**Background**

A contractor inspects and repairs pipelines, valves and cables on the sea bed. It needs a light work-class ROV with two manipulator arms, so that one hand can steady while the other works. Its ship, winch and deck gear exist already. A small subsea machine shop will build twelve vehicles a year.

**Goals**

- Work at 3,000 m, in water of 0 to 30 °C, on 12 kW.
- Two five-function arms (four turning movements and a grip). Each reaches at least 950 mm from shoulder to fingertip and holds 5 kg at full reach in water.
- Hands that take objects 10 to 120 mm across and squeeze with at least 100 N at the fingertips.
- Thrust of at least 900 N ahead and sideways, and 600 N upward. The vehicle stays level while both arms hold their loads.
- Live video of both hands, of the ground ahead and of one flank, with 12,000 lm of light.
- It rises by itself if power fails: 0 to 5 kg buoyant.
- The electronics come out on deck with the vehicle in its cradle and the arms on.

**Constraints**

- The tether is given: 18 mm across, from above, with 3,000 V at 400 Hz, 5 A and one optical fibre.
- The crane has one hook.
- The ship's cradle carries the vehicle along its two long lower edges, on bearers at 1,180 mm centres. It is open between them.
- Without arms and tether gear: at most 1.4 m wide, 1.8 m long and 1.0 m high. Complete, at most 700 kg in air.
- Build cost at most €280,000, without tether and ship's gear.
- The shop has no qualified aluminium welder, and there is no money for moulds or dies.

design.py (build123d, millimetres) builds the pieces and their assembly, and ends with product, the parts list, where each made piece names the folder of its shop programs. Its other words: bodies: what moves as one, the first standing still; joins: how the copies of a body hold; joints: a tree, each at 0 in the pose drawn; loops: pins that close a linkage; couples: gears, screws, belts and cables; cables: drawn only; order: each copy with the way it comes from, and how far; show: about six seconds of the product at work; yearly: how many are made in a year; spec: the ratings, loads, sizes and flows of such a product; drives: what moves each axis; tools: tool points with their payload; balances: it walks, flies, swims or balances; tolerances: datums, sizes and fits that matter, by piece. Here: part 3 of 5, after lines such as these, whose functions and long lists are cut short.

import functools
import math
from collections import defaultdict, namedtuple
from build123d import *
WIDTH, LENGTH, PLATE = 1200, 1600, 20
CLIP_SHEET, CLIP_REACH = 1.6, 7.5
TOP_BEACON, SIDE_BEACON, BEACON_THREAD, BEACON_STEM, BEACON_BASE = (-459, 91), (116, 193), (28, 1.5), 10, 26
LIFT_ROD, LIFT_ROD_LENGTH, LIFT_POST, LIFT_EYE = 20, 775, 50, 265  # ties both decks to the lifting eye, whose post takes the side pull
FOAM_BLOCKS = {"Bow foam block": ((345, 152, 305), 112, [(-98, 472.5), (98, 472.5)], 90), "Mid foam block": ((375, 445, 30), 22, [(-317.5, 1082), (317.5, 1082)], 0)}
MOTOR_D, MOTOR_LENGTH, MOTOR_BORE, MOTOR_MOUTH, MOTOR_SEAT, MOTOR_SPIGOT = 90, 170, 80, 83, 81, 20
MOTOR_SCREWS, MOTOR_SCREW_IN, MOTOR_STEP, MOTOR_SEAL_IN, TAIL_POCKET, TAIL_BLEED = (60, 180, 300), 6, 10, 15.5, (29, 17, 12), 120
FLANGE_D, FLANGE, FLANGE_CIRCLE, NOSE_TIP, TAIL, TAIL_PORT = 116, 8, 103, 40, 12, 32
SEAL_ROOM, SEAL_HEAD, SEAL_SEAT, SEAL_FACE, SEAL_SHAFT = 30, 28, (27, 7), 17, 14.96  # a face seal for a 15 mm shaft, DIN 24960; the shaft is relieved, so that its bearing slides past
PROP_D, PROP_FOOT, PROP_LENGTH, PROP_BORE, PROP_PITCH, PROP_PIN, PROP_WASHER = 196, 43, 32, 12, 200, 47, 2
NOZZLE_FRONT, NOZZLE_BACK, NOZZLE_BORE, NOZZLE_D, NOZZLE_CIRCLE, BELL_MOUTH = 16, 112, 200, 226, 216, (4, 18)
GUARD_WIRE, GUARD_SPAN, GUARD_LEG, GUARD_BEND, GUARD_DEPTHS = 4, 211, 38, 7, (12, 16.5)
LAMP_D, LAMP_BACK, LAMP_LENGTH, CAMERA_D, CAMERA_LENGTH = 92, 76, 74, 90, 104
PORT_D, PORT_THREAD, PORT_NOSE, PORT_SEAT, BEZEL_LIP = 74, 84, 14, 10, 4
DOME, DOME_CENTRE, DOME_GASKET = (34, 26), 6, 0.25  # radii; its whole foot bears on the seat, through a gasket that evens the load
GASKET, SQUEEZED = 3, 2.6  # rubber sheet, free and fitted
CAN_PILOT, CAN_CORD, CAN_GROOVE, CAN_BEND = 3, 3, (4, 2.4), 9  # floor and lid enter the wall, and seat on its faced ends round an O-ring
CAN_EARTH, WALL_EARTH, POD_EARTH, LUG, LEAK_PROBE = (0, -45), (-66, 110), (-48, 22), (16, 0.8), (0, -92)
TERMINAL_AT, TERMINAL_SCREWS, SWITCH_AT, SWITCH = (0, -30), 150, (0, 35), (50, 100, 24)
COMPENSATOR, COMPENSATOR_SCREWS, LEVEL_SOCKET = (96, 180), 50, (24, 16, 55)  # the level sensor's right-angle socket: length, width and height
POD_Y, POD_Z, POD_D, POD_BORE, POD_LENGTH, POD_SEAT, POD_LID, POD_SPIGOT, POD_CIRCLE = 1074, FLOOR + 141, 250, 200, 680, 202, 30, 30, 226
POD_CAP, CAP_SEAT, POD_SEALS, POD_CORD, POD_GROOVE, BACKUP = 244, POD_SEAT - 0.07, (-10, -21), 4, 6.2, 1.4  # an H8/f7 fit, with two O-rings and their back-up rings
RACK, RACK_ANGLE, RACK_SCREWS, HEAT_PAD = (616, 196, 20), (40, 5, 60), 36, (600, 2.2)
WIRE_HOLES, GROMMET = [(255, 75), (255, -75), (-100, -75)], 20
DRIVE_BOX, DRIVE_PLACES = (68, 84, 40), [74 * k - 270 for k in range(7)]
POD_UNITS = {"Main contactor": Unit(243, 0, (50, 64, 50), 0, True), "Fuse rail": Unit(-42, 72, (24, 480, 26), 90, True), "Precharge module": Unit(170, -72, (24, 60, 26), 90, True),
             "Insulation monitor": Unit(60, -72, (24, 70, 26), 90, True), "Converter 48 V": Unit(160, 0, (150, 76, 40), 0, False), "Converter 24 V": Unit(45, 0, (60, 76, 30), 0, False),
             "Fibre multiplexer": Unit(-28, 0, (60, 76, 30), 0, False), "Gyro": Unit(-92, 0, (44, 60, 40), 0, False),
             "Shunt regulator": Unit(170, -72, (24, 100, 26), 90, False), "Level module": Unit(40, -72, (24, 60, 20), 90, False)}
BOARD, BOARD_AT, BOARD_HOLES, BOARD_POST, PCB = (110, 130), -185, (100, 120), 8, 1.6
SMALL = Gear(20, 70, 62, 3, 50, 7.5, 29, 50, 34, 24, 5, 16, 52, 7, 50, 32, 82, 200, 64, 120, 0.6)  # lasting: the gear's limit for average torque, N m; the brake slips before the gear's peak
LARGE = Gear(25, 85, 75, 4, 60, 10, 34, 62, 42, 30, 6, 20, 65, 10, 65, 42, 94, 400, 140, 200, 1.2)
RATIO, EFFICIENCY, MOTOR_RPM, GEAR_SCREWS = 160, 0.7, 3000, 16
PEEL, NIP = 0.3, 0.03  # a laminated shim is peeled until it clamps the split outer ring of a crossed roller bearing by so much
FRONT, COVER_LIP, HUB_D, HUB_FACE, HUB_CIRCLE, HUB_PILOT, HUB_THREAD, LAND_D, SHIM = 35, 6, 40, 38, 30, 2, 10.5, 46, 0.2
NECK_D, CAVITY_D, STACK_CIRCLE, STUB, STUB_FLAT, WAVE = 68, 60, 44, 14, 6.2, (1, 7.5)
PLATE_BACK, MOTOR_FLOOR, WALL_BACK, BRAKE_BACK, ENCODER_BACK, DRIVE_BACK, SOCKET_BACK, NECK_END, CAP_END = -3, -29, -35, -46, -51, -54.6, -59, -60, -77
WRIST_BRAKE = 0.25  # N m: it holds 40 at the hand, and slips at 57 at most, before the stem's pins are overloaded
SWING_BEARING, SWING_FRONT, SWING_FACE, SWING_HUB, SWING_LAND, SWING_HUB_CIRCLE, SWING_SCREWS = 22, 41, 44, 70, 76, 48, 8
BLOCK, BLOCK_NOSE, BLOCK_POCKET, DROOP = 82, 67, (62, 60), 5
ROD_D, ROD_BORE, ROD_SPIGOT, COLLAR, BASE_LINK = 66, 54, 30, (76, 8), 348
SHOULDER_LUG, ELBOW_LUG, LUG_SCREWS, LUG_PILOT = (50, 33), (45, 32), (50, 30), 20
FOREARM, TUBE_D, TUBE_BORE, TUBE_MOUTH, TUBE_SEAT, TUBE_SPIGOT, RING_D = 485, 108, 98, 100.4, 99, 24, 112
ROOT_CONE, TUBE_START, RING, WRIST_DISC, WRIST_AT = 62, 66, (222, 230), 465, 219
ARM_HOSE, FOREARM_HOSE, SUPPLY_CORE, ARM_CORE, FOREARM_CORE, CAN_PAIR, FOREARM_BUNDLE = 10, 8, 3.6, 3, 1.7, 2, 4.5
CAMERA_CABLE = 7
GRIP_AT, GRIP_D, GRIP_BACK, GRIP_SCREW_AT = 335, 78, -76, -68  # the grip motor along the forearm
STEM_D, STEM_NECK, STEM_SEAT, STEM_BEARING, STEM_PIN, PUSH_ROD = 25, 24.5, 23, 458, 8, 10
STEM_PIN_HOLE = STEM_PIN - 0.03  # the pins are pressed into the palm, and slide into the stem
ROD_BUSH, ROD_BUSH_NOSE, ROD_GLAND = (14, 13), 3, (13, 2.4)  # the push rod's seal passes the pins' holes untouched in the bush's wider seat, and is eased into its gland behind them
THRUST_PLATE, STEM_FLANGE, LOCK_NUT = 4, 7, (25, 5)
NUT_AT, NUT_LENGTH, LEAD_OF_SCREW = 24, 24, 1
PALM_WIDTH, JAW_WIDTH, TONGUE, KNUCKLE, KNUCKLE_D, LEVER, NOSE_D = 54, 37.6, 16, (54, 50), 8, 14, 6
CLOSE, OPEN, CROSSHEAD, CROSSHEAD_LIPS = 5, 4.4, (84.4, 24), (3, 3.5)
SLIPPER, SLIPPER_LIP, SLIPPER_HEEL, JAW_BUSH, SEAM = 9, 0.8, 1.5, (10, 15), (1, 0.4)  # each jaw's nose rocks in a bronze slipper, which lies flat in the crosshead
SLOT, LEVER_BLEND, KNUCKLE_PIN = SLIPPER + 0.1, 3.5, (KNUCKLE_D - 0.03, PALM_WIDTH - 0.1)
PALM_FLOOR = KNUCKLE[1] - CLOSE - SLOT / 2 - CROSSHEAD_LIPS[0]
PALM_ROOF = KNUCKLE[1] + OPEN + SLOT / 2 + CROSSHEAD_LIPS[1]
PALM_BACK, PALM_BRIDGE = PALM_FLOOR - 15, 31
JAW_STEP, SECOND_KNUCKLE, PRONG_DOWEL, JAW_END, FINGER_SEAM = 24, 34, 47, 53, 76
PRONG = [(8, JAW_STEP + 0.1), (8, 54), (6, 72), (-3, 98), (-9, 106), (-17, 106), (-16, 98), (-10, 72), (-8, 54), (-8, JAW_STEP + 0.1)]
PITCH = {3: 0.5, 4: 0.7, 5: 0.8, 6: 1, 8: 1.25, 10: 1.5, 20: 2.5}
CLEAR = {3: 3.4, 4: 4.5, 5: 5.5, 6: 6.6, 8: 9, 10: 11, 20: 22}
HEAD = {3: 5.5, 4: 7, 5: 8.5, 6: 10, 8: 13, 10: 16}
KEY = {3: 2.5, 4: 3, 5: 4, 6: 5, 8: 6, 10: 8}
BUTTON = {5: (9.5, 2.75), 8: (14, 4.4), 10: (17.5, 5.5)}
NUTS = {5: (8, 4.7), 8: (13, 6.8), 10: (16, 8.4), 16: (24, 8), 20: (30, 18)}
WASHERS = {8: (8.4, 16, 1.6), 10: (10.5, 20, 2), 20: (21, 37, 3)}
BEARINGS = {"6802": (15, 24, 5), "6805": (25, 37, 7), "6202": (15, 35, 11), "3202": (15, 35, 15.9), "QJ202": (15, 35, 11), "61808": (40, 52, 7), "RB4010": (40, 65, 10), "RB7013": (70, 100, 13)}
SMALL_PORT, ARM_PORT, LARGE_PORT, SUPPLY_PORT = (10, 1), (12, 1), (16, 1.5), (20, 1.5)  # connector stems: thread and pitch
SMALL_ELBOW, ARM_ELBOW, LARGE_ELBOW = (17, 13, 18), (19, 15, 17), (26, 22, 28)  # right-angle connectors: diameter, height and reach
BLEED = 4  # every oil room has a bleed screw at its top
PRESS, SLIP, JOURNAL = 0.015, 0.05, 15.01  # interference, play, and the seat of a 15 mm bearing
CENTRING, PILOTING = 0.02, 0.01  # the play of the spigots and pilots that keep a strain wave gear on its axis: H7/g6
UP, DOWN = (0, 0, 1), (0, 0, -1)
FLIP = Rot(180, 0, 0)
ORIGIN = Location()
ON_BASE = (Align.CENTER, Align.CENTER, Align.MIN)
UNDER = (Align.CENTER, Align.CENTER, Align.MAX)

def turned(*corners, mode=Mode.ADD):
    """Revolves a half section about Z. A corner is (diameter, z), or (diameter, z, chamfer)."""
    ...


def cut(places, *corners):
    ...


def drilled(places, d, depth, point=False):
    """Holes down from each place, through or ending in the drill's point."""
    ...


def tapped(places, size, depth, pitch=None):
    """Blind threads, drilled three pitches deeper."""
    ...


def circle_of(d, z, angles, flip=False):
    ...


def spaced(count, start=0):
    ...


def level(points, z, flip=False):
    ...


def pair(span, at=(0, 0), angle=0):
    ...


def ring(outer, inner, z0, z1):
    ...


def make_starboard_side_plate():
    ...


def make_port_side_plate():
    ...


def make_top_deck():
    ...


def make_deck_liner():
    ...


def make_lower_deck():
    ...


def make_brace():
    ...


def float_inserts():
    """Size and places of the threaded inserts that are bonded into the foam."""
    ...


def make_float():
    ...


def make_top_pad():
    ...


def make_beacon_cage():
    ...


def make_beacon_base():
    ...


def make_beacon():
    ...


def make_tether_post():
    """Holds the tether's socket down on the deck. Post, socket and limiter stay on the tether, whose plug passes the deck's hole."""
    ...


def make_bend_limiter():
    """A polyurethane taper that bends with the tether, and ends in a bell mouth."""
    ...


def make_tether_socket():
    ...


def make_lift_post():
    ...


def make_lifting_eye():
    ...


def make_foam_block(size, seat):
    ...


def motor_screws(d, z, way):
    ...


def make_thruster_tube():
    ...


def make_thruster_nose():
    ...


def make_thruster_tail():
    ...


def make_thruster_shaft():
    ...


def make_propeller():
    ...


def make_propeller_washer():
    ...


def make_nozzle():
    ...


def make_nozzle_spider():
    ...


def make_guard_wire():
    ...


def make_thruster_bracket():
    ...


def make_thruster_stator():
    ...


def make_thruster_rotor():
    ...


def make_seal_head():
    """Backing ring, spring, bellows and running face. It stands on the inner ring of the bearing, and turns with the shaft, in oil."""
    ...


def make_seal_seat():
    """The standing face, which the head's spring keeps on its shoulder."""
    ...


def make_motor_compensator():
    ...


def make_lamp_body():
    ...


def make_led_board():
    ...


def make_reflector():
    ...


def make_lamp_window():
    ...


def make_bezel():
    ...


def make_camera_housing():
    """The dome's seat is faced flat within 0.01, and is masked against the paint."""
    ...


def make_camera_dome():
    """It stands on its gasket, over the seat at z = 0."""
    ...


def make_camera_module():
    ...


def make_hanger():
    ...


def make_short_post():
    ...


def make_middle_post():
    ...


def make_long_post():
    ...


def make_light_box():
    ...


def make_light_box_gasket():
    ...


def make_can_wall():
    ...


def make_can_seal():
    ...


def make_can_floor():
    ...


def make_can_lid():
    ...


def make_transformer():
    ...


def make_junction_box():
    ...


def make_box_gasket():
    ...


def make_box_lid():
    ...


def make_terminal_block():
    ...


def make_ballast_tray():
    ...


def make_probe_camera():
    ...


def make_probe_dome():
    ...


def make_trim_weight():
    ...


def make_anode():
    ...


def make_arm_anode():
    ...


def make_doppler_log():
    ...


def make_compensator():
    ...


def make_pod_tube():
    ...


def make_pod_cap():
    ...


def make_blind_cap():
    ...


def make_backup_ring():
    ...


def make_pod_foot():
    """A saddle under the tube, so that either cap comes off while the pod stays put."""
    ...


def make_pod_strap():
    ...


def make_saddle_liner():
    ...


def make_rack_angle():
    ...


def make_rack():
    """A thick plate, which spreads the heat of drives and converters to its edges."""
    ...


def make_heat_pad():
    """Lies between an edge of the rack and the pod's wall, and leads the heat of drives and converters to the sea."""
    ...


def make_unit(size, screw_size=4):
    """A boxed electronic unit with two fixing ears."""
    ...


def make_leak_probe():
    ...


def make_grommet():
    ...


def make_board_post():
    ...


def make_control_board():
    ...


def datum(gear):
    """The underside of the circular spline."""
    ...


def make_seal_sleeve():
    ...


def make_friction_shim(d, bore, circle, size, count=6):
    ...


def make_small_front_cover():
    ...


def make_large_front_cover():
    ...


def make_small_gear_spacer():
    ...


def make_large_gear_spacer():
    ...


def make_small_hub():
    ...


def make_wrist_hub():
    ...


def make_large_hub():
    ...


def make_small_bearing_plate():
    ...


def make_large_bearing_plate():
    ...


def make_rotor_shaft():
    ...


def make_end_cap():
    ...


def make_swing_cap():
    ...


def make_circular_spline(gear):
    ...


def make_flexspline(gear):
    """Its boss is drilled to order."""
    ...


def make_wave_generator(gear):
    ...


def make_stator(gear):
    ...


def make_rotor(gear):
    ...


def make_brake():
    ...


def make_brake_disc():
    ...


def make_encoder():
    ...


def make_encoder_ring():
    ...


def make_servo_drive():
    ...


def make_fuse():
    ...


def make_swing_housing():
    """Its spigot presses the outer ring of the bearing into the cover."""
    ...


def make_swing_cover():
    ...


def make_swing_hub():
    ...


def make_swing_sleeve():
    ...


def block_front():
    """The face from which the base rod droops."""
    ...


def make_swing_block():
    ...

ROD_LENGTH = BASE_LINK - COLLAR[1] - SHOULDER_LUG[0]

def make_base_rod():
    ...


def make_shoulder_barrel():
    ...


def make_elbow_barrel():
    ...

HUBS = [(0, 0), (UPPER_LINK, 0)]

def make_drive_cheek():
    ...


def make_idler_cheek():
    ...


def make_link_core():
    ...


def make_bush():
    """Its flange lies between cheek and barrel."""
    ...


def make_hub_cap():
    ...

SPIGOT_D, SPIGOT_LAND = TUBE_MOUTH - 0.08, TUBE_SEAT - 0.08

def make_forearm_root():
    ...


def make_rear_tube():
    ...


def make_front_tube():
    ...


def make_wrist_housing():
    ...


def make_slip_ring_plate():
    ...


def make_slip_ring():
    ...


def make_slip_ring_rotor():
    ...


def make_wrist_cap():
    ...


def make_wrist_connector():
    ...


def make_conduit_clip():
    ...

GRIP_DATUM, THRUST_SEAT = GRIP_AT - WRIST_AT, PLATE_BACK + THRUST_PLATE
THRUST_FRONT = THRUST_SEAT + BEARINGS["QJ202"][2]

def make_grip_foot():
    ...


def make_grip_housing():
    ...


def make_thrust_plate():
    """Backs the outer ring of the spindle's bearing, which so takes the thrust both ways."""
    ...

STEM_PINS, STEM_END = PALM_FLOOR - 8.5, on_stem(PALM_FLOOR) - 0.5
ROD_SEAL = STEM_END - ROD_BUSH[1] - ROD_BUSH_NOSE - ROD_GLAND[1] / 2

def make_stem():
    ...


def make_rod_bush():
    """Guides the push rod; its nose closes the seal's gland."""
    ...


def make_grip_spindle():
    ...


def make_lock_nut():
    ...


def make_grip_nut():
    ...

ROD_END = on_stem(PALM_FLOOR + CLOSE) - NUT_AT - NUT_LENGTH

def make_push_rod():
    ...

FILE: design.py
def make_crosshead():
    """Its slots lie at y = 0, and +y is toward the fingertips."""
    back, front = -SLOT / 2 - CROSSHEAD_LIPS[0], SLOT / 2 + CROSSHEAD_LIPS[1]
    with BuildPart() as part:
        with BuildSketch():
            with Locations((0, (back + front) / 2)):
                RectangleRounded(CROSSHEAD[0], front - back, 0.8)
            with Locations(*pair(2 * (KNUCKLE[0] - LEVER) + 12)):
                SlotOverall(12 + SLOT + 2 * SLIPPER_HEEL, SLOT, mode=Mode.SUBTRACT)
        extrude(amount=CROSSHEAD[1] / 2, both=True)
        drilled([Pos(0, back, 0) * Rot(90, 0, 0)], 8, front - back)
    return part.part


def make_slipper():
    """About the nose of a jaw, whose lever comes from +x."""
    with BuildPart() as part:
        with BuildSketch() as outline:
            with Locations((SLIPPER_LIP, 0)):
                Rectangle(SLIPPER / 2 + SLIPPER_LIP, SLIPPER, align=(Align.MAX, Align.CENTER))
            fillet(outline.vertices().group_by(Axis.X)[0], SLIPPER / 2 - SLIPPER_HEEL)
            Circle((NOSE_D + SLIP) / 2, mode=Mode.SUBTRACT)
        extrude(amount=JAW_WIDTH / 2, both=True)
    return part.part


def make_palm():
    """It lies in the plane of the jaws: +y is toward the fingertips."""
    x, y = KNUCKLE
    half = [(16, PALM_BACK), (x - 2, PALM_FLOOR - 5), (x + 10, y - 8), (x + 10, y + 11), (x + 5, y + 18), (x - 10, y + 18)]
    with BuildPart() as part:
        with BuildSketch() as outline:
            Polygon(*half, (0, PALM_ROOF + 3), *[(-a, b) for a, b in half[::-1]], align=None)
            fillet(outline.vertices().filter_by(lambda v: abs(v.X) < 1), 12)
        extrude(amount=PALM_WIDTH / 2, both=True)
        with BuildSketch(Plane.YZ), Locations(((PALM_FLOOR + PALM_ROOF) / 2, 0)):
            RectangleRounded(PALM_ROOF - PALM_FLOOR, JAW_WIDTH + 0.4, 6.5)
        extrude(amount=x + 11, both=True, mode=Mode.SUBTRACT)
        with BuildSketch(Plane.XZ.offset(-PALM_FLOOR)), Locations(*pair(2 * PALM_BRIDGE + 50)):
            RectangleRounded(50, JAW_WIDTH + 0.4, 4.5)
        extrude(amount=-40, mode=Mode.SUBTRACT)
        drilled(level(pair(2 * x, (0, y)), PALM_WIDTH / 2), KNUCKLE_D, PALM_WIDTH)
        drilled([Pos(0, STEM_PINS, PALM_WIDTH / 2)], STEM_PIN_HOLE, PALM_WIDTH)
        cut([Pos(0, PALM_BACK, 0) * Rot(90, 0, 0)], (STEM_SEAT + 0.8, 0), (STEM_SEAT, -0.4), (STEM_SEAT, PALM_BACK - PALM_FLOOR - 1), (0, PALM_BACK - PALM_FLOOR - 1))
        with Locations(*[(0, y, side * PALM_WIDTH / 2) for side in (-1, 1)]):  # the seam down its middle
            Box(SEAM[0], 2 * y, 2 * SEAM[1], mode=Mode.SUBTRACT)
        with Locations((0, PALM_ROOF + 3)):
            Box(SEAM[0], 2 * SEAM[1], PALM_WIDTH, mode=Mode.SUBTRACT)
    return part.part


def make_jaw():
    """About its knuckle: the lever points to -x and the finger to +y."""
    to_root, to_nose = 8 + LEVER_BLEND, NOSE_D / 2 + LEVER_BLEND
    along = (LEVER ** 2 + to_root ** 2 - to_nose ** 2) / (2 * LEVER)
    across = math.sqrt(to_root ** 2 - along ** 2)
    with BuildPart() as part:
        with BuildSketch():
            Circle(8)
            Rectangle(16, JAW_STEP, align=(Align.CENTER, Align.MIN))
            with Locations((-LEVER, 0)):
                Circle(NOSE_D / 2)
            Polygon((0, 0), (-along, across), (-LEVER, 0), (-along, -across), align=None)
            with Locations((-along, across), (-along, -across)):
                Circle(LEVER_BLEND, mode=Mode.SUBTRACT)
        extrude(amount=JAW_WIDTH / 2, both=True)
        with BuildSketch(), Locations((0, JAW_STEP)):
            Rectangle(16, JAW_END - JAW_STEP, align=(Align.CENTER, Align.MIN))
        extrude(amount=TONGUE / 2, both=True)
        drilled([Pos(0, 0, JAW_WIDTH / 2)], JAW_BUSH[0], JAW_WIDTH)
        prong_holes(TONGUE / 2, TONGUE)
    return part.part


def prong_holes(z, depth):
    drilled([Pos(0, SECOND_KNUCKLE, z)], KNUCKLE_D, depth)
    drilled([Pos(0, PRONG_DOWEL, z)], 5 - PRESS, depth)


def make_finger():
    thickness = (PALM_WIDTH - TONGUE) / 2
    with BuildPart() as part:
        with BuildSketch() as outline:
            Polygon(*PRONG, align=None)
            fillet(outline.vertices().filter_by(lambda v: 50 < v.Y < 100), 20)
            fillet(outline.vertices().filter_by(lambda v: v.Y > 105), 1.5)
        extrude(amount=thickness)
        prong_holes(thickness, thickness)
        with Locations((0, FINGER_SEAM, 0), (0, FINGER_SEAM, thickness)):  # the seam before its tip
            Box(40, SEAM[0], 2 * SEAM[1], mode=Mode.SUBTRACT)
    return part.part


def make_knuckle_pin():
    d, length = KNUCKLE_PIN
    with BuildPart() as part:
        turned((0, 2), (16, 2, 0.6), (16, 0), (d, 0), (d, -length, 0.4), (0, -length))
        tapped([Pos(0, 0, -length) * FLIP], 5, 9.5)
    return part.part


# ---------------------------------------------------------------- Standard parts
def make_screw(kind, size, length):
    tip = (size, -length, 0.12 * min(size, 5))
    with BuildPart() as part:
        if kind == "Cap":
            top = size
            turned((0, -length), tip, (size, 0), (HEAD[size], 0), (HEAD[size], top, 0.1 * size), (0, top))
        elif kind == "Button":
            d, top = BUTTON[size]
            turned((0, -length), tip, (size, 0), (d, 0), (d, 0.15 * top), (0.9 * d, 0.42 * top), (0.68 * d, 0.76 * top), (0.42 * d, top), (0, top))
        else:
            top = 0
            turned((0, -length), tip, (size, -0.62 * size), (2.24 * size, 0), (0, 0))
        with BuildSketch(Plane.XY.offset(top)):
            RegularPolygon((KEY[size] if kind == "Cap" else 0.6 * size) / 2, 6, major_radius=False)
        extrude(amount=-(0.55 if kind == "Cap" else 0.35) * size, mode=Mode.SUBTRACT)
    return part.part


def make_rod(size, length):
    with BuildPart() as part:
        Cylinder(size / 2, length, align=UNDER)
    return part.part


def make_nut(size, collar=0):
    flats, height = NUTS[size]
    with BuildPart() as part:
        with BuildSketch():
            RegularPolygon(flats / 2, 6, major_radius=False)
        extrude(amount=height)
        if collar:
            Cylinder(flats / 2 - 0.5, height + collar, align=ON_BASE)
        drilled([Pos(0, 0, height + collar)], size, height + collar)
    return part.part


def make_washer(size):
    bore, d, thickness = WASHERS[size]
    return ring(d, bore, 0, thickness)


def make_dowel(d, length):
    with BuildPart() as part:
        turned((0, 0), (d, 0, 0.4), (d, length, 0.4), (0, length))
    return part.part


def make_pull_dowel(d, length):
    with BuildPart() as part:
        add(make_dowel(d, length))
        tapped([Pos(0, 0, length)], 5, 8)
    return part.part


def hose_loop(d):
    return CLIP_REACH + d / 2, d / 2 + CLIP_SHEET + 0.1


def make_hose_clip(d):
    across, height = hose_loop(d)
    with BuildPart() as part:
        with BuildSketch(Plane.YZ):
            with Locations((-6, 0)):
                Rectangle(6 + across, CLIP_SHEET, align=Align.MIN)
            with Locations((across, height)):
                Circle(height)
                Circle(d / 2, mode=Mode.SUBTRACT)
        extrude(amount=6, both=True)
        drilled([Pos(0, 0, CLIP_SHEET)], CLEAR[5], CLIP_SHEET)
    return part.part


def make_earth_lug():
    length, thickness = LUG
    with BuildPart() as part:
        Cylinder(5, thickness, align=ON_BASE)
        Box(8, 4, thickness, align=(Align.MIN, Align.CENTER, Align.MIN))
        with Locations((length, 0, 0)):
            Box(9, 4, 4, align=(Align.MAX, Align.CENTER, Align.MIN))
        drilled([Pos(0, 0, thickness)], 5.3, thickness)
    return part.part


def make_bearing_ring(number, outer):
    bore, d, width = BEARINGS[number]
    race = bore + 0.32 * (d - bore)
    with BuildPart() as part:
        if outer:
            turned((race + 0.1, 0), (d, 0, 0.3), (d, width, 0.3), (race + 0.1, width))
        else:
            turned((bore, 0, 0.3), (race, 0), (race, width), (bore, width, 0.3))
    return part.part


def make_o_ring(bore, cord):
    with BuildPart() as part:
        Torus((bore + cord) / 2, cord / 2)
    return part.part


def make_plain_bush(bore, d, length):
    with BuildPart() as part:
        turned((bore + 0.02, 0, 0.3), (d + 0.03, 0, 0.4), (d + 0.03, length, 0.4), (bore + 0.02, length, 0.3))
    return part.part


def make_elbow_connector(thread, stem, d, height, reach):
    with BuildPart() as part:
        turned((0, -stem), (thread, -stem), (thread, 0), (d, 0), (d, height, 1.5), (0, height))
        with Locations((0, 0, height / 2 + 0.5)):
            Cylinder(height / 2 - 1, reach, rotation=(0, 90, 0), align=ON_BASE)
    return part.part


def make_hex_plug(thread, stem, flats, height):
    with BuildPart() as part:
        with BuildSketch():
            RegularPolygon(flats / 2, 6, major_radius=False)
        extrude(amount=5)
        turned((0, -stem), (thread, -stem), (thread, 0), (flats - 2, 0), (flats - 2, height, 1), (0, height))
    return part.part


def make_connector(thread, stem, d, length):
    with BuildPart() as part:
        turned((0, -stem), (thread, -stem), (thread, 0), (d, 0), (d, 0.2 * length), (d - 4, 0.2 * length), (d - 4, 0.3 * length), (d, 0.3 * length), (d, 0.7 * length), (d - 6, length), (0, length))
    return part.part


# ---------------------------------------------------------------- List of pieces
ALU, SHEET, STEEL, NYLON, ACETAL, NITRILE = "aluminium 6061-T6", "aluminium 5052-H32", "stainless steel 316", "PA12", "acetal (POM)", "rubber NBR"
SILVER, BRIGHT, BLACK, DARK, GREY, WHITE = "aluminium", "stainless steel", "#121417 paint", "#2b2e33 paint", "#73777c paint", "#e4e6e8 paint"
YELLOW, YELLOW_PLASTIC, BLACK_PLASTIC, RUBBER = "#d2c82a paint", "#d2c82a plastic", "#1c1e21 plastic", "black rubber"
A4 = {"material": STEEL, "finish": BRIGHT}
Piece = namedtuple("Piece", "make entry")


def thread(male, d, pitch, z0, z1, at=ORIGIN):
    """Pieces that screw into each other are drawn up against a shoulder."""
    return {"male": male, "d": d, "pitch": pitch, "from": spot(at, (0, 0, z0)), "to": spot(at, (0, 0, z1))}


def spot(at, point=(0, 0, 0)):
    return [round(v, 4) for v in (at * Pos(point)).position]


def heading(at, way=UP):
    return [round(v, 6) for v in (at * Pos(way)).position - at.position]


def made(make, material, finish, **more):
    return Piece(make, {"folder": make.__name__.removeprefix("make_"), "material": material, "finish": finish, **more})


def bought(name, make, *sizes, **more):
    return Piece(functools.partial(make, *sizes), {"bought": name, **more})


def steel_unit(name, grams, make, *sizes, finish="steel", **more):
    return bought(name, make, *sizes, material="steel", finish=finish, grams=grams, **more)


def plug(name, grams, port, stem, make, *sizes, finish=RUBBER):
    return bought(name, make, *sizes, material=STEEL, finish=finish, grams=grams, threads=[thread(True, *port, 0, -stem)])


def electronics(name, grams, make, *sizes, finish=DARK):
    return bought(name, make, *sizes, material="aluminium", finish=finish, grams=grams)


def peel_shim(number, shoulder):
    d = BEARINGS[number][1] - 0.2
    return bought(f"laminated peel shim {d} x {d - shoulder + 0.2:g} x {PEEL}", ring, d, d - shoulder + 0.2, 0, PEEL, **A4)


def plain_bush(bore, d, length):
    return bought(f"polymer plain bearing {bore} x {d} x {length}, for sea water", make_plain_bush, bore, d, length, material=ACETAL, finish="#4a4d52 plastic")


def friction_shim(*sizes):
    return bought(f"diamond-coated friction shim {sizes[0]} x {SHIM}, coefficient 0.6", make_friction_shim, *sizes, **A4)


def brake_pieces(size, torque):
    brake = f"wet-running spring-applied brake 24 V, {torque} N m"
    return {f"{size} brake": steel_unit(brake, 105, make_brake, finish="blackened steel"), f"{size} brake disc": steel_unit(brake, 18, make_brake_disc)}

def gear_pieces(size, gear, grams):
    reducer = f"strain wave gear component set, size {gear.size}, ratio {RATIO}"
    motor = f"frameless servo motor {gear.stator} mm, 48 V {gear.watts} W"
    return {f"{size} circular spline": steel_unit(reducer, grams[0], make_circular_spline, gear),
            f"{size} flexspline": steel_unit(reducer, grams[1], make_flexspline, gear),
            f"{size} wave generator": steel_unit(reducer, grams[2], make_wave_generator, gear),
            f"{size} friction shim": friction_shim(gear.boss, gear.pilot + 0.2, gear.boss_circle, gear.boss_screw),
            f"{size} stator": steel_unit(motor, grams[3], make_stator, gear, finish="copper"),
            f"{size} rotor": steel_unit(motor, grams[4], make_rotor, gear),
            **brake_pieces(size, gear.brake)}


def bearing_pieces(number, kind=None, grams=0):
    if kind:
        return {f"Bearing {number} {side} ring": steel_unit(f"{kind} {number}", round(grams * share), make_bearing_ring, number, side == "outer") for side, share in (("outer", 0.72), ("inner", 0.28))}
    return {f"Bearing {number} {side} ring": bought(f"BEARING {number}", make_bearing_ring, number, side == "outer") for side in ("outer", "inner")}


THRUSTER_MOTOR = "frameless motor 80 x 120, 300 V 1500 W, with Hall sensors"
FACE_SEAL = "mechanical face seal 15 x 28, silicon carbide on silicon carbide, FKM bellows, for either way of turning"
ENCODER = "magnetic absolute multi-turn ring encoder, 19 bit"
PROBE = "Ethernet inspection camera 24 V 3 W for 3000 m, with glass dome"
ROLLER_SCREW, SLIP_RING = f"roller screw 8 x {LEAD_OF_SCREW} with machined journal", "slip ring, 6 ways of 10 A, with hollow stem"
PIECES = {
    # Frame and float
    "Starboard side plate": made(make_starboard_side_plate, ALU, SILVER),
    "Port side plate": made(make_port_side_plate, ALU, SILVER),
    "Top deck": made(make_top_deck, ALU, SILVER),
    "Deck liner": made(make_deck_liner, SHEET, SILVER),
    "Lower deck": made(make_lower_deck, ALU, SILVER),
    "Brace": made(make_brace, ALU, SILVER),
    "Float": bought("rigid syntactic buoyancy blocks, 450 kg/m3, tested for 3000 m, bonded, milled and coated with polyurethane, with threaded inserts", make_float, material="epoxy resin", finish=YELLOW, grams=173900,
                    threads=[thread(False, size, PITCH[size], 0, -45, at) for size, places in float_inserts().items() for at in places]),
    "Top pad": made(make_top_pad, "HDPE", YELLOW_PLASTIC),
    "Beacon cage": made(make_beacon_cage, NYLON, "#b9bcc0 plastic"),
    "Beacon base": made(make_beacon_base, ACETAL, YELLOW_PLASTIC, threads=[thread(False, *BEACON_THREAD, BEACON_BASE - BEACON_STEM, BEACON_BASE)]),
    "Beacon": bought("self-contained LED strobe for 3000 m, with its own cell", make_beacon, material="PC", finish="#e8401c plastic", grams=45, threads=[thread(True, *BEACON_THREAD, 0, -BEACON_STEM)]),
    "Tether post": made(make_tether_post, STEEL, BRIGHT),
    "Bend limiter": bought("cast polyurethane bend stiffener for an 18 mm tether, 95 Shore A", make_bend_limiter, material="TPU", finish=YELLOW_PLASTIC, grams=700),
    "Tether socket": bought("potted armour termination for an 18 mm tether", make_tether_socket, **A4, grams=600),
    "Lift rod": bought(f"ROD M{LIFT_ROD}x{LIFT_ROD_LENGTH}", make_rod, LIFT_ROD, LIFT_ROD_LENGTH, **A4),
    "Lift post": made(make_lift_post, ALU, SILVER),
    "Lifting eye": bought(f"eye nut M{LIFT_ROD}, DIN 582", make_lifting_eye, **A4, grams=360, threads=[thread(False, LIFT_ROD, PITCH[LIFT_ROD], 0, 20)]),
    **{name: bought("rigid syntactic buoyancy block {} x {} x {}, 450 kg/m3".format(*size), make_foam_block, size, seat, material="epoxy resin", finish="#2b2e33 plastic", grams=round(0.45e-3 * math.prod(size), -2))
       for name, (size, seat, _, _) in FOAM_BLOCKS.items()},
    "Anode": bought("zinc anode 80 x 30 x 22", make_anode, material="zinc", finish="zinc", grams=340),
    "Arm anode": bought("zinc anode 56 x 30 x 10", make_arm_anode, material="zinc", finish="zinc", grams=112),
    "Ballast tray": made(make_ballast_tray, SHEET, GREY),
    "Trim weight": bought("lead trim weight 2.25 kg", make_trim_weight, material="lead", finish=DARK, grams=2250),
    # Thrusters
    "Thruster tube": made(make_thruster_tube, ALU, DARK),
    "Thruster nose": made(make_thruster_nose, ALU, DARK),
    "Thruster tail": made(make_thruster_tail, ALU, DARK),
    "Thruster shaft": made(make_thruster_shaft, STEEL, BRIGHT),
    "Thruster stator": steel_unit(THRUSTER_MOTOR, 2500, make_thruster_stator, finish="copper"),
    "Thruster rotor": steel_unit(THRUSTER_MOTOR, 1130, make_thruster_rotor),
    "Seal head": bought(FACE_SEAL, make_seal_head, **A4, grams=22),
    "Seal seat": bought(FACE_SEAL, make_seal_seat, material="silicon carbide", finish=BLACK_PLASTIC, grams=7),
    "Propeller": made(make_propeller, NYLON, BLACK_PLASTIC),
    "Propeller washer": bought(f"flat washer {PROP_BORE} x 24 x {PROP_WASHER}, close fit", make_propeller_washer, **A4, grams=5),
    "Nozzle": made(make_nozzle, "PVC", BLACK_PLASTIC),
    "Nozzle spider": made(make_nozzle_spider, ALU, DARK),
    "Guard wire": made(make_guard_wire, STEEL, BRIGHT),
    "Thruster bracket": made(make_thruster_bracket, ALU, DARK),
    "Motor compensator": plug("spring-loaded oil compensator 25 ml, 0.4 bar, with a level pin", 85, SMALL_PORT, 7, make_motor_compensator, finish=BLACK_PLASTIC),
    # Lamps and cameras
    "Lamp body": made(make_lamp_body, ALU, DARK, threads=[thread(True, PORT_THREAD, 1.5, LAMP_LENGTH - PORT_NOSE + 3.5, LAMP_LENGTH)]),
    "LED board": made(make_led_board, "FR4", "white"),
    "Reflector": made(make_reflector, ALU, SILVER),
    "Lamp window": bought("borosilicate sight glass 74 x 10", make_lamp_window, material="glass", finish="clear", grams=100),
    "Lamp bezel": made(make_bezel, ALU, WHITE, threads=[thread(False, PORT_THREAD, 1.5, 1 - PORT_NOSE, -3.2)]),
    "Camera housing": made(make_camera_housing, ALU, WHITE, threads=[thread(True, PORT_THREAD, 1.5, CAMERA_LENGTH - PORT_NOSE + 3.5, CAMERA_LENGTH)]),
    "Camera module": electronics("Ethernet zoom camera module 24 V 5 W", 170, make_camera_module, finish=BLACK),
    "Camera dome": bought("flanged borosilicate dome port 74 x 8, with lapped foot, tested for 3000 m", make_camera_dome, material="glass", finish="clear", grams=155),
    "Dome gasket": bought(f"aramid bearing gasket 73 x 51 x {DOME_GASKET}, for a dome port", ring, 73, 51, 0, DOME_GASKET, material="aramid fibre", finish="#b9a23c plastic", grams=0.8),
    "Hanger": made(make_hanger, SHEET, DARK),
    "Short post": made(make_short_post, ALU, DARK),
    "Middle post": made(make_middle_post, ALU, DARK),
    "Long post": made(make_long_post, ALU, DARK),
    "Light box": made(make_light_box, ALU, GREY),
    "Light box gasket": made(make_light_box_gasket, NITRILE, RUBBER),
    "Probe camera": bought(PROBE, make_probe_camera, material="titanium", finish=BLACK, grams=520, threads=[thread(True, *LARGE_PORT, 0, -14)]),
    "Probe dome": bought(PROBE, make_probe_dome, material="glass", finish="clear", grams=110),
    "Doppler log": electronics("Doppler velocity log 24 V 5 W for 3000 m", 2600, make_doppler_log),
    # Power and control
    "Can floor": made(make_can_floor, ALU, YELLOW),
    "Can wall": made(make_can_wall, ALU, YELLOW),
    "Can lid": made(make_can_lid, ALU, YELLOW),
    "Can seal": bought(f"joined O-ring of {CAN_CORD} mm cord, 945 long", make_can_seal, material=NITRILE, finish=RUBBER, grams=8),
    "Transformer": steel_unit("transformer and rectifier 3000 V 400 Hz to 300 V DC, 15 kVA, with fuses and covered stud terminals", 32000, make_transformer),
    "Compensator": bought("spring-loaded oil compensator 0.8 l, 0.4 bar, with relief valve, fill coupling and level sensor 4-20 mA", make_compensator, material=ACETAL, finish=BLACK_PLASTIC, grams=1700,
                          threads=[thread(False, 8, PITCH[8], 0, 14, at) for at in level(pair(COMPENSATOR_SCREWS, angle=90), 0)]),
    "Junction box": made(make_junction_box, ALU, GREY),
    "Box gasket": made(make_box_gasket, NITRILE, RUBBER),
    "Box lid": made(make_box_lid, ALU, GREY),
    "Terminal block": bought("terminal block, 12 ways of 41 A, with fuses", make_terminal_block, material="PA6", finish="grey plastic", grams=210),
    "Ethernet switch": electronics("pressure-tolerant Ethernet switch, 5 ports, 24 V 2 W", 150, make_unit, SWITCH, 3),
    "Drain coupling": plug("self-sealing fill and drain coupling M10 x 1, with cap", 35, SMALL_PORT, 7, make_hex_plug, SMALL_PORT[0], 7, 17, 26, finish=BRIGHT),
    "Blanking plug": plug("blanking plug M10 x 1, with O-ring", 12, SMALL_PORT, 7, make_hex_plug, SMALL_PORT[0], 7, 14, 6, finish=BRIGHT),
    "Pod tube": made(make_pod_tube, ALU, DARK),
    "Pod cap": made(make_pod_cap, ALU, DARK),
    "Blind cap": made(make_blind_cap, ALU, DARK),
    "Back-up ring": bought(f"scarf-cut PTFE back-up ring for an O-ring 195 x {POD_CORD}", make_backup_ring, material="PTFE", finish="white plastic", grams=6, flexible=True),
    "Relief valve": plug("pressure relief valve 0.7 bar with vacuum test port, M16 x 1.5, shut against 400 bar", 70, LARGE_PORT, 12, make_hex_plug, LARGE_PORT[0], 12, 22, 24, finish=BRIGHT),
    "Pod foot": made(make_pod_foot, ALU, DARK),
    "Pod strap": made(make_pod_strap, ALU, DARK),
    "Saddle liner": bought(f"rubber band {POD_D} x {PLATE} x {GASKET}", make_saddle_liner, material=NITRILE, finish=RUBBER, grams=58),
    "Rack": made(make_rack, ALU, SILVER),
    "Heat pad": bought(f"thermal gap pad {HEAT_PAD[1]} mm, 6 W/m K, with slip foil", make_heat_pad, material="silicone", finish="grey plastic", grams=80),
    "Grommet": bought(f"grommet for a {GROMMET} mm hole", make_grommet, material=NITRILE, finish=RUBBER, grams=3),
    "Rack angle": made(make_rack_angle, ALU, SILVER),
    "Thruster drive": electronics("motor drive 300 V 12 A, CAN", 380, make_unit, DRIVE_BOX),
    **{name: electronics(words, grams, make_unit, POD_UNITS[name].size) for name, words, grams in (
        ("Main contactor", "DC contactor 450 V 100 A, coil 24 V", 430),
        ("Precharge module", "precharge module 450 V, with relay and resistor", 70),
        ("Fuse rail", "bus bars 450 V 100 A with fuses: seven of 16 A, one of 20 A, and one of 4 A on an inlet of its own", 620),
        ("Insulation monitor", "insulation monitor for unearthed DC to 450 V, CAN", 80),
        ("Converter 48 V", "DC converter 300 V to 48 V, 4000 W, two outputs with electronic breakers of 45 A", 1150),
        ("Shunt regulator", "shunt regulator 54 V with brake resistor 5 ohm, 580 W for 5 s", 170),
        ("Level module", "input module for four 4-20 mA sensors, 24 V, serial", 60),
        ("Converter 24 V", "DC converter 300 V to 24 V, 600 W", 320),
        ("Fibre multiplexer", "fibre multiplexer for Gigabit Ethernet and serial, 24 V", 180),
        ("Gyro", "gyro and attitude sensor 24 V", 150))},
    "Control board": made(make_control_board, "FR4", "green"),
    "Board post": bought(f"spacer sleeve M3 x {BOARD_POST}", make_board_post, material="brass", finish="brass", grams=1.4),
    "Leak probe": bought("leak probe with two electrodes", make_leak_probe, material="FR4", finish="green plastic", grams=1.3),
    "Depth sensor": plug("pressure sensor 400 bar, 24 V", 110, LARGE_PORT, 12, make_connector, LARGE_PORT[0], 12, 22, 40, finish=BRIGHT),
    # Pod, cameras and thrusters have sealed connectors. Arms, lamps and boxes share their oil with the compensators through open ones.
    "Tether connector": plug("keyed subsea bulkhead connector M16 x 1.5, 3300 V 10 A and one fibre, sealed to 400 bar, with plug", 160, LARGE_PORT, 12, make_connector, LARGE_PORT[0], 12, 26, 44),
    "Supply connector": plug("keyed subsea bulkhead connector M20 x 1.5, 600 V 100 A and one fibre, sealed to 400 bar, with plug", 230, SUPPLY_PORT, 12, make_connector, SUPPLY_PORT[0], 12, 32, 44),
    "Large connector": plug("keyed subsea bulkhead connector M16 x 1.5, 600 V 60 A, sealed to 400 bar, with plug", 140, LARGE_PORT, 12, make_connector, LARGE_PORT[0], 12, 26, 44),
    "Thruster connector": plug("keyed subsea bulkhead connector M10 x 1, 600 V 20 A, sealed, with plug", 35, SMALL_PORT, 7, make_connector, SMALL_PORT[0], 7, 17, 30),
    "Camera connector": plug("keyed right-angle subsea connector M10 x 1, sealed to 400 bar, with plug", 28, SMALL_PORT, 7, make_elbow_connector, SMALL_PORT[0], 7, *SMALL_ELBOW),
    "Small connector": plug("keyed subsea hose connector M10 x 1, 20 A, open to oil, with plug", 35, SMALL_PORT, 7, make_connector, SMALL_PORT[0], 7, 17, 30),
    "Elbow connector": plug("keyed right-angle subsea hose connector M10 x 1, 20 A, open to oil, with plug", 28, SMALL_PORT, 7, make_elbow_connector, SMALL_PORT[0], 7, *SMALL_ELBOW),
    "Arm connector": plug("keyed swivel right-angle subsea hose connector M12 x 1, 30 A, open to oil, with plug", 40, ARM_PORT, 7, make_elbow_connector, ARM_PORT[0], 7, *ARM_ELBOW),
    "Arm supply connector": plug("keyed swivel right-angle subsea connector M16 x 1.5, 60 A, sealed, with plug", 120, LARGE_PORT, 12, make_elbow_connector, LARGE_PORT[0], 12, *LARGE_ELBOW),
    **{name: bought(f"lined pipe clip for {d} mm, DIN 3016", make_hose_clip, d, **A4, grams=6) for name, d in (("Cable clip", CAMERA_CABLE), ("Hose clip", ARM_HOSE))},
    "Earth lug": bought("crimp ring lug M5", make_earth_lug, material="copper", finish="tin", grams=1.5),
    # Joint drives
    "Small front cover": made(make_small_front_cover, ALU, SILVER),
    "Large front cover": made(make_large_front_cover, ALU, SILVER),
    "Small gear spacer": made(make_small_gear_spacer, ALU, SILVER),
    "Large gear spacer": made(make_large_gear_spacer, ALU, SILVER),
    "Small hub": made(make_small_hub, STEEL, BRIGHT),
    "Wrist hub": made(make_wrist_hub, STEEL, BRIGHT),
    "Large hub": made(make_large_hub, STEEL, BRIGHT),
    "Seal sleeve": made(make_seal_sleeve, STEEL, BRIGHT),
    "Hub shim": friction_shim(LAND_D - 1, CLEAR[10], HUB_CIRCLE, 6),
    "Shoulder peel shim": peel_shim("RB4010", 4),
    "Small bearing plate": made(make_small_bearing_plate, ALU, SILVER),
    "Large bearing plate": made(make_large_bearing_plate, ALU, SILVER),
    "Rotor shaft": made(make_rotor_shaft, STEEL, BRIGHT),
    "End cap": made(make_end_cap, ALU, SILVER),
    **gear_pieces("Small", SMALL, (105, 45, 90, 190, 80)),
    **gear_pieces("Large", LARGE, (190, 65, 140, 330, 165)),
    **brake_pieces("Wrist", WRIST_BRAKE),
    "Encoder": bought(f"read head of {ENCODER}", make_encoder, material="FR4", finish="green plastic", grams=10),
    "Encoder ring": steel_unit(f"scale of {ENCODER}", 12, make_encoder_ring),
    "Servo drive": bought("ring servo drive 48 V 20 A, CAN, brake output, pressure tolerant, with a 50 A through-feed and pads for its fuse", make_servo_drive, material="FR4", finish="green plastic", grams=20),
    **{name: bought(f"solid-body fuse {amps} A, 60 V DC, pressure tolerant", make_fuse, material="brass", finish="tin", grams=0.4) for name, amps in (("Arm fuse", 25), ("Forearm fuse", 8))},
    **bearing_pieces("6802"),
    **bearing_pieces("6805"),
    **bearing_pieces("6202"),
    **bearing_pieces("3202", "double-row angular contact ball bearing", 66),
    **bearing_pieces("QJ202", "four-point contact ball bearing", 45),
    **bearing_pieces("61808", "thin-section ball bearing", 34),
    **bearing_pieces("RB4010", "crossed roller bearing", 160),
    **bearing_pieces("RB7013", "crossed roller bearing", 350),
    # Arms
    "Swing housing": made(make_swing_housing, ALU, SILVER),
    "Swing cover": made(make_swing_cover, ALU, SILVER),
    "Swing hub": made(make_swing_hub, STEEL, BRIGHT),
    "Swing sleeve": made(make_swing_sleeve, STEEL, BRIGHT),
    "Swing cap": made(make_swing_cap, ALU, SILVER),
    "Swing hub shim": friction_shim(SWING_LAND - 1, 30, SWING_HUB_CIRCLE, 6, SWING_SCREWS),
    "Swing peel shim": peel_shim("RB7013", 8),
    "Swing block": made(make_swing_block, ALU, SILVER),
    "Base rod": made(make_base_rod, ALU, SILVER),
    "Shoulder barrel": made(make_shoulder_barrel, ALU, SILVER),
    "Drive cheek": made(make_drive_cheek, ALU, SILVER),
    "Idler cheek": made(make_idler_cheek, ALU, SILVER),
    "Link core": made(make_link_core, ALU, SILVER),
    "Bush": made(make_bush, ACETAL, "white plastic"),
    "Hub cap": made(make_hub_cap, ALU, SILVER),
    "Elbow barrel": made(make_elbow_barrel, ALU, SILVER),
    "Forearm root": made(make_forearm_root, ALU, BLACK),
    "Rear tube": made(make_rear_tube, ALU, BLACK),
    "Front tube": made(make_front_tube, ALU, BLACK),
    "Wrist housing": made(make_wrist_housing, ALU, SILVER),
    "Wrist cap": made(make_wrist_cap, ALU, SILVER),
    "Wrist connector": plug("keyed low-profile subsea hose connector M10 x 1, 20 A, open to oil, with plug", 45, SMALL_PORT, 7, make_wrist_connector, finish="#8d9196 plastic"),
    "Conduit clip": made(make_conduit_clip, NYLON, "#c9ccd0 plastic"),
    "Slip ring plate": made(make_slip_ring_plate, "phenolic laminate", "#6b4a2b plastic"),
    "Slip ring": bought(SLIP_RING, make_slip_ring, material="PA6", finish=BLACK_PLASTIC, grams=20),
    "Slip ring stem": steel_unit(SLIP_RING, 20, make_slip_ring_rotor),
    "Grip foot": made(make_grip_foot, ALU, SILVER),
    "Grip housing": made(make_grip_housing, ALU, SILVER),
    "Thrust plate": made(make_thrust_plate, ALU, SILVER),
    "Grip spindle": steel_unit(ROLLER_SCREW, 115, make_grip_spindle, threads=[thread(True, 15, 1, THRUST_FRONT - 1, THRUST_FRONT + LOCK_NUT[1])]),
    "Bearing nut": steel_unit("self-locking bearing nut M15 x 1, KM 2", 10, make_lock_nut, threads=[thread(False, 15, 1, 0, LOCK_NUT[1])]),
    "Grip nut": steel_unit(ROLLER_SCREW, 60, make_grip_nut, threads=[thread(True, 14, 1, NUT_LENGTH, NUT_LENGTH + 8)]),
    "Push rod": made(make_push_rod, STEEL, BRIGHT, threads=[thread(True, 8, PITCH[8], ROD_END + 2.5, ROD_END + 15)]),
    "Stem": made(make_stem, STEEL, "blackened steel"),
    "Rod bush": made(make_rod_bush, ACETAL, "white plastic"),
    "Crosshead": made(make_crosshead, STEEL, BRIGHT, threads=[thread(False, 8, PITCH[8], -SLOT / 2 - CROSSHEAD_LIPS[0], SLOT / 2 + CROSSHEAD_LIPS[1], Rot(-90, 0, 0))]),
    "Palm": made(make_palm, ALU, SILVER),
    "Jaw": made(make_jaw, STEEL, BRIGHT),
    "Jaw bush": plain_bush(KNUCKLE_D, *JAW_BUSH),
    "Slipper": made(make_slipper, "phosphor bronze", "bronze"),
    "Finger": made(make_finger, ALU, SILVER),
    "Knuckle pin": made(make_knuckle_pin, STEEL, "blackened steel"),
    "Pull dowel": bought(f"dowel pin {STEM_PIN} x 20 with pulling thread, ISO 8735", make_pull_dowel, STEM_PIN, 20, **A4, grams=7),
}


def housing_seats(gear):
    """The bores for cover, circular spline and bearing plate, for the stator, for the rotor's rear bearing and for the cap."""
    z = datum(gear)
    return [(gear.outer, z + 2, "H7"), (gear.stator, z - 15, "H8"), (24, z + MOTOR_FLOOR - 2, "H7"), (CAVITY_D, z + NECK_END + 3, "H8")]


def hub_fits(gear, d=HUB_D):
    return [(d + 0.01, 28, "js6"), (gear.pilot - PILOTING, datum(gear) + gear.cup - 1, "js6")]


def cover_fits(gear):
    return [(gear.bearing, 25, "H7"), (gear.outer - CENTRING, FRONT - 3, "js6"), (LAND_D + 0.2, FRONT - 0.6, "H8")]


def motor_spigot_fits(z, way, mouth=False):
    """Of a thruster's nose or tail, or of the tube's mouth: H7/f7."""
    return [(d - SLIP * (not mouth), z + way * depth, "H7" if mouth else "js7") for d, depth in ((MOTOR_MOUTH, 3), (MOTOR_SEAT, MOTOR_SPIGOT - 2))]


def tube_spigot_fits(z, way, mouth=False):
    """Of a spigot of the forearm, or of the tube's mouth."""
    return [(d, z + way * depth, "H8" if mouth else "js7") for d, depth in zip((TUBE_MOUTH, TUBE_SEAT) if mouth else (SPIGOT_D, SPIGOT_LAND), (3, TUBE_SPIGOT - 2))]


# Seats that are held closer than usual: diameter as drawn, height, fit, and the frame of a seat that isn't on the piece's axis
CLOSE_SEATS = {
    "Rotor shaft": [(JOURNAL, -3, "js6"), (JOURNAL, MOTOR_FLOOR - 2, "js6"), (STUB - 0.03, sum(WAVE) / 2, "js6"), (STUB - 0.03, BRAKE_BACK, "js7"), (17.5, -18, "js7")],
    "Small hub": hub_fits(SMALL), "Wrist hub": hub_fits(SMALL), "Large hub": hub_fits(LARGE), "Swing hub": hub_fits(LARGE, SWING_HUB),
    "Small front cover": cover_fits(SMALL), "Large front cover": cover_fits(LARGE), "Swing cover": [(BEARINGS["RB7013"][1], 28, "H7"), (SWING_LAND + 0.2, SWING_FRONT - 0.6, "H8")],
    "Seal sleeve": [(HUB_D + SLIP, 34, "H7"), (LAND_D, 34, "js7")], "Swing sleeve": [(SWING_HUB + SLIP, 40, "H7"), (SWING_LAND, 40, "js7")],
    "Small gear spacer": [(SMALL.outer - 0.1, 10, "js9")], "Large gear spacer": [(LARGE.outer - 0.1, 10, "js9")], "Thrust plate": [(SMALL.outer - 0.1, -1, "js9")],
    "Small bearing plate": [(24, -3, "H7"), (SMALL.outer - 0.03, -1.5, "js7")], "Large bearing plate": [(24, -3, "H7"), (LARGE.outer - 0.03, -1.5, "js7")],
    "Swing housing": housing_seats(LARGE) + [(BEARINGS["RB7013"][1] - CENTRING, SWING_BEARING - 3, "js6")],
    "Shoulder barrel": housing_seats(LARGE) + [(ROD_BORE - SLIP, SHOULDER_LUG[0] + 5, "js7", Rot(0, 90, 0))], "Elbow barrel": housing_seats(SMALL),
    "Wrist housing": housing_seats(SMALL) + tube_spigot_fits(RING[0] - WRIST_AT, -1) + tube_spigot_fits(RING[1] - WRIST_AT, 1),
    "End cap": [(CAVITY_D - SLIP, NECK_END + 3.6, "js7")], "Swing cap": [(CAVITY_D - SLIP, NECK_END + 3.6, "js7")],
    "Swing block": [(SWING_LAND + SLIP, BLOCK / 2 - 1.5, "H8"), (ROD_BORE - SLIP, COLLAR[1] + 5, "js8", block_front())], "Base rod": [(ROD_BORE, z, "H8") for z in (5, ROD_LENGTH - 5)],
    "Drive cheek": [(LAND_D + SLIP, 1.5, "H8", Pos(at)) for at in HUBS],
    "Forearm root": tube_spigot_fits(TUBE_START, 1) + [(LUG_PILOT - SLIP, ELBOW_LUG[0] - 1, "js7")],
    "Rear tube": tube_spigot_fits(TUBE_START, 1, True) + tube_spigot_fits(RING[0], -1, True), "Front tube": tube_spigot_fits(RING[1], 1, True) + tube_spigot_fits(WRIST_DISC, -1, True),
    "Wrist cap": [(37 - PRESS, STEM_BEARING + 4, "JS6"), (STEM_D + 0.2, FOREARM - 3, "H8")] + tube_spigot_fits(WRIST_DISC, -1),
    "Grip foot": [(LAND_D + SLIP, HUB_FACE - 0.5, "H7"), (CAVITY_D - SLIP, GRIP_DATUM + GRIP_BACK + 2, "js7")],
    "Grip housing": [(SMALL.outer, 2, "H7"), (SMALL.stator, -15, "H8"), (24, MOTOR_FLOOR - 2, "H7"), (CAVITY_D, GRIP_BACK + 2, "H8")],
    "Stem": [(35, THRUST_SEAT + 5, "H7"), (SMALL.outer - 0.03, THRUST_SEAT + 2, "js7"), (STEM_D + 0.01, STEM_BEARING - GRIP_AT + 4, "js6"), (STEM_SEAT - 0.03, STEM_END - 2, "js7"),
             (ROD_BUSH[0], STEM_END - 2, "H7"), (ROD_GLAND[0], ROD_SEAL, "H8")],
    "Push rod": [(PUSH_ROD, ROD_END - 20, "h8")], "Rod bush": [(ROD_BUSH[0] + 0.05, -5, "js8"), (PUSH_ROD + 0.1, -5, "H9")],
    "Palm": [(STEM_SEAT, PALM_BACK + 1.2, "H7", Rot(-90, 0, 0) * Rot(0, 0, 90))], "Knuckle pin": [(KNUCKLE_PIN[0], -20, "js6")],
    "Thruster shaft": [(JOURNAL, -10, "js6"), (JOURNAL, 15 - MOTOR_LENGTH, "js6"), (SEAL_SHAFT, 5, "js7"), (20, -80, "js7")],
    "Thruster nose": [(35 - PRESS, -10, "JS6"), (SEAL_SEAT[0], SEAL_FACE + 4, "H8")] + motor_spigot_fits(0, -1), "Thruster tail": [(35, 14, "H7")] + motor_spigot_fits(0, 1),
    "Thruster tube": motor_spigot_fits(0, -1, True) + motor_spigot_fits(-MOTOR_LENGTH, 1, True) + [(MOTOR_BORE, -80, "H8")],
    "Lamp body": [(PORT_D + 0.1, LAMP_LENGTH - 8, "H8")], "Camera housing": [(PORT_D + 0.1, CAMERA_LENGTH - 8, "H8")],
    "Pod tube": [(POD_SEAT, side * (POD_LENGTH / 2 - 15), "H8") for side in (-1, 1)], "Pod cap": [(CAP_SEAT, -15.5, "js7")], "Blind cap": [(CAP_SEAT, -15.5, "js7")]}
TOLERANCES = {name: {"general": "ISO 2768-fH", "features": [{"at": spot(at[0] if at else ORIGIN, (0, d / 2, z)), "size": fit, "ra": 0.8} for d, z, fit, *at in seats]} for name, seats in CLOSE_SEATS.items()}
TOLERANCES["Camera housing"]["features"].append({"at": [0, DOME[0], CAMERA_LENGTH - PORT_SEAT], "place": 0.03, "ra": 0.4})
SCREW_STANDARDS = {"Cap": "ISO4762", "Button": "ISO7380", "Countersunk": "ISO10642"}
# A joint's torque goes through gear screws, which lie in oil, and through hub and cover screws of cold-worked stainless steel.
SCREW_KINDS = {"Gear": ("Cap", ", class 12.9", {"finish": "blackened steel"}), "Hub": ("Cap", ", class 10.9", A4),
               "Cover": ("Cap", ", class 10.9, O-ring under the head", A4), "Sealing": ("Cap", ", O-ring under the head", A4),
               "Bleed": ("Cap", ", O-ring under the head", A4)}


def standard(name, piece):
    """Enters a standard part in the list when it is first used."""
    PIECES.setdefault(name, piece)
    return name


def screw(size, length, kind="Cap"):
    """Every screw has a locking patch. One whose hole leads into an oil room has an O-ring under its head."""
    head, words, looks = SCREW_KINDS.get(kind, (kind, "", A4))
    return standard(f"{kind} screw M{size}x{length}{words}, thread lock", bought(f"{SCREW_STANDARDS[head]} M{size}x{length}", make_screw, head, size, length, **looks))


def nut(size):
    return standard(f"Nut M{size}, thread lock", bought(f"ISO4032 M{size}", make_nut, size, **A4))


def washer(size):
    return standard(f"Washer M{size}", bought(f"ISO7089 M{size}", make_washer, size, **A4))


def dowel(d, length):
    return standard(f"Dowel {d}x{length}", bought(f"ISO2338 {d}x{length}", make_dowel, d, length, **A4))


def o_ring(bore, cord):
    return standard(f"O-ring {bore}x{cord}", bought(f"ORING {bore}x{cord}", make_o_ring, bore, cord, material=NITRILE))


PROPELLER_NUT = standard("Lock nut M10", bought("ISO7040 M10", make_nut, 10, 3, **A4))
PROBE_NUT = standard("Thin nut M16, thread lock", bought("ISO4035 M16x1.5", make_nut, 16, **A4))


# ---------------------------------------------------------------- Assembly
PLACES, BODIES = defaultdict(list), defaultdict(list, vehicle=[])
JOINS, GROUPS, JOINTS, COUPLES, LOOPS, DRIVES, TOOLS, CABLES = [], [], [], [], [], [], [], []
THRUSTERS, MOTORS, PLUGS, ARMS, EYES = {}, {}, {}, {}, []
SIDES = {-1: "starboard", 1: "port"}

class Bench:
    """A group that is built aside, step by step. Places are in its frame; a piece comes from its own +z, unless way says otherwise."""

    def __init__(self, name, frame=ORIGIN, body="vehicle"):
        self.name, self.frame, self.body, self.steps = name, frame, body, []

    def place(self, piece, at, body=None):
        PLACES[piece].append(self.frame * at)
        copy = f"{piece}-{len(PLACES[piece])}"
        BODIES[body or self.body].append(copy)
        return copy

    def step(self, copies, at, way, travel, **how):
        self.steps.append({"put": copies, "from": heading(self.frame * at, way), "travel": travel, **how})

    def put(self, piece, at=ORIGIN, way=UP, travel=40, body=None, **joins):
        """joins: glue, press or solder, each with the copy that it joins."""
        copy = self.place(piece, at, body)
        self.step([copy], at, way, travel)
        JOINS.extend([copy, other, how] for how, other in joins.items())
        return copy

    def each(self, piece, places, way=UP, travel=40, body=None, **joins):
        copies = []
        for at in places:
            copies.append(self.put(piece, at, way, travel, body, **joins))
            if len(copies) > 1 and self.steps[-1]["from"] == self.steps[-2]["from"]:
                self.steps[-2]["put"] += self.steps.pop()["put"]
        return copies

    def screws(self, places, size, length, kind="Cap", body=None):
        return self.each(screw(size, length, kind), places, travel=length + size + 2, body=body)

    def bleed(self, places):
        self.screws(places, BLEED, 6, "Bleed")

    def stretch_on(self, piece, z, body=None):
        copy = self.place(piece, Pos(0, 0, z), body)
        self.steps.append({"put": [copy], "in_place": "opened"})  # a rubber or split ring is stretched or folded into its place
        return copy

    def seal(self, bore, cord, z, body=None):
        self.stretch_on(o_ring(bore, cord), z, body)

    def unit(self, parts, at, way, travel):
        """The fixed and the moving part of one bought unit, each with its body."""
        copies = [self.place(piece, at, body) for piece, body in parts]
        self.step(copies, at, way, travel)
        return copies

    def bearing(self, number, z, way, travel, outer_body, inner_body):
        return self.unit([(f"Bearing {number} outer ring", outer_body), (f"Bearing {number} inner ring", inner_body)], Pos(0, 0, z), way, travel)

    def screwed_on(self, piece, places, thickness, length):
        """Clips or lugs, each under its own M5 screw."""
        self.each(piece, places, travel=10)
        self.screws([at * Pos(0, 0, thickness) for at in places], 5, length)

    def take(self, group, way=UP, travel=100):
        """Puts a finished group, which comes from way in its own frame."""
        GROUPS.append({"group": group.name, "steps": group.steps})
        self.steps.append({"put": [f"@{group.name}"], "from": heading(group.frame, way), "travel": travel})


def joint(name, on, moves, at, way=UP, kind="hinge", **more):
    JOINTS.append({"name": name, "type": kind, "on": on, "moves": moves, "at": spot(at), "axis": heading(at, way), **more})


def build_thruster(name, mount, at):
    """Builds the motor aside, and fits it with nozzle and propeller to its bracket or deck."""
    frame, spins = mount.frame * at, f"{name} propeller"
    rotor = Bench(f"{name} rotor", frame, spins)
    shaft = rotor.put("Thruster shaft")
    magnets = rotor.put("Thruster rotor", way=DOWN, travel=125, glue=shaft)
    front = rotor.bearing("3202", -18, UP, 115, "vehicle", spins)
    rear = rotor.bearing("6202", 9 - MOTOR_LENGTH, DOWN, 15, "vehicle", spins)
    seat, head = rotor.unit([("Seal seat", "vehicle"), ("Seal head", spins)], ORIGIN, UP, 100)
    nose, tail = Bench(f"{name} nose", frame), Bench(f"{name} tail", frame * Pos(0, 0, -MOTOR_LENGTH))
    cone = nose.put("Thruster nose")
    JOINS.extend([[front[0], cone, "press"], [front[1], shaft, "press"], [rear[1], shaft, "press"], [seat, cone, "press"], [head, shaft, "press"]])
    nose.seal(77, 2, -MOTOR_SEAL_IN)
    tail.put("Thruster tail")
    tail.seal(77, 2, MOTOR_SEAL_IN)
    tail.bleed(circle_of(2 * TAIL_PORT, -TAIL, [TAIL_BLEED], True))
    tail.put("Motor compensator", Pos(0, 0, -TAIL) * FLIP, travel=10)
    tail.put("Thruster connector", Pos(TAIL_PORT, 0, -TAIL) * FLIP, travel=10)
    motor = Bench(f"{name} motor", frame)
    stator = motor.put("Thruster stator", travel=150, glue=motor.put("Thruster tube"))
    motor.take(tail, DOWN, 25)
    motor.take(rotor, UP, 170)
    motor.take(nose, UP, 115)
    motor.screws(motor_screws(MOTOR_D, 0, -1) + motor_screws(MOTOR_D, -MOTOR_LENGTH, 1), 4, 12, "Countersunk")
    motor.put("Propeller washer", travel=60, body=spins)
    motor.put(dowel(4, 28), Pos(-14, 0, PROP_PIN) * Rot(0, 90, 0), travel=25, body=spins, press=shaft)
    mount.take(motor, UP, 230)
    duct = Bench(f"{name} duct", frame)
    nozzle = duct.put("Nozzle")
    duct.put("Nozzle spider", way=DOWN)
    duct.screws(circle_of(NOZZLE_CIRCLE, FLANGE, spaced(4), True), 4, 20)
    mount.take(duct, UP, 90)
    mount.screws([at * p for p in circle_of(FLANGE_CIRCLE, NOZZLE_FRONT, spaced(4, 45))], 6, 30)
    mount.put("Propeller", at, travel=80, body=spins)
    mount.put(washer(10), at * Pos(0, 0, PROP_FOOT + PROP_LENGTH), body=spins)
    mount.put(PROPELLER_NUT, at * Pos(0, 0, PROP_FOOT + PROP_LENGTH + WASHERS[10][2]), body=spins)
    for angle, depth in zip((90, 0), GUARD_DEPTHS[::-1]):
        mount.put("Guard wire", at * Rot(0, 0, angle) * Pos(0, 0, NOZZLE_BACK - depth), glue=nozzle)
    joint(name, "vehicle", spins, frame)
    DRIVES.append({"joint": name, "by": [stator, magnets], "rated": 8, "peak": 16, "speed": 10800})
    THRUSTERS[name] = frame
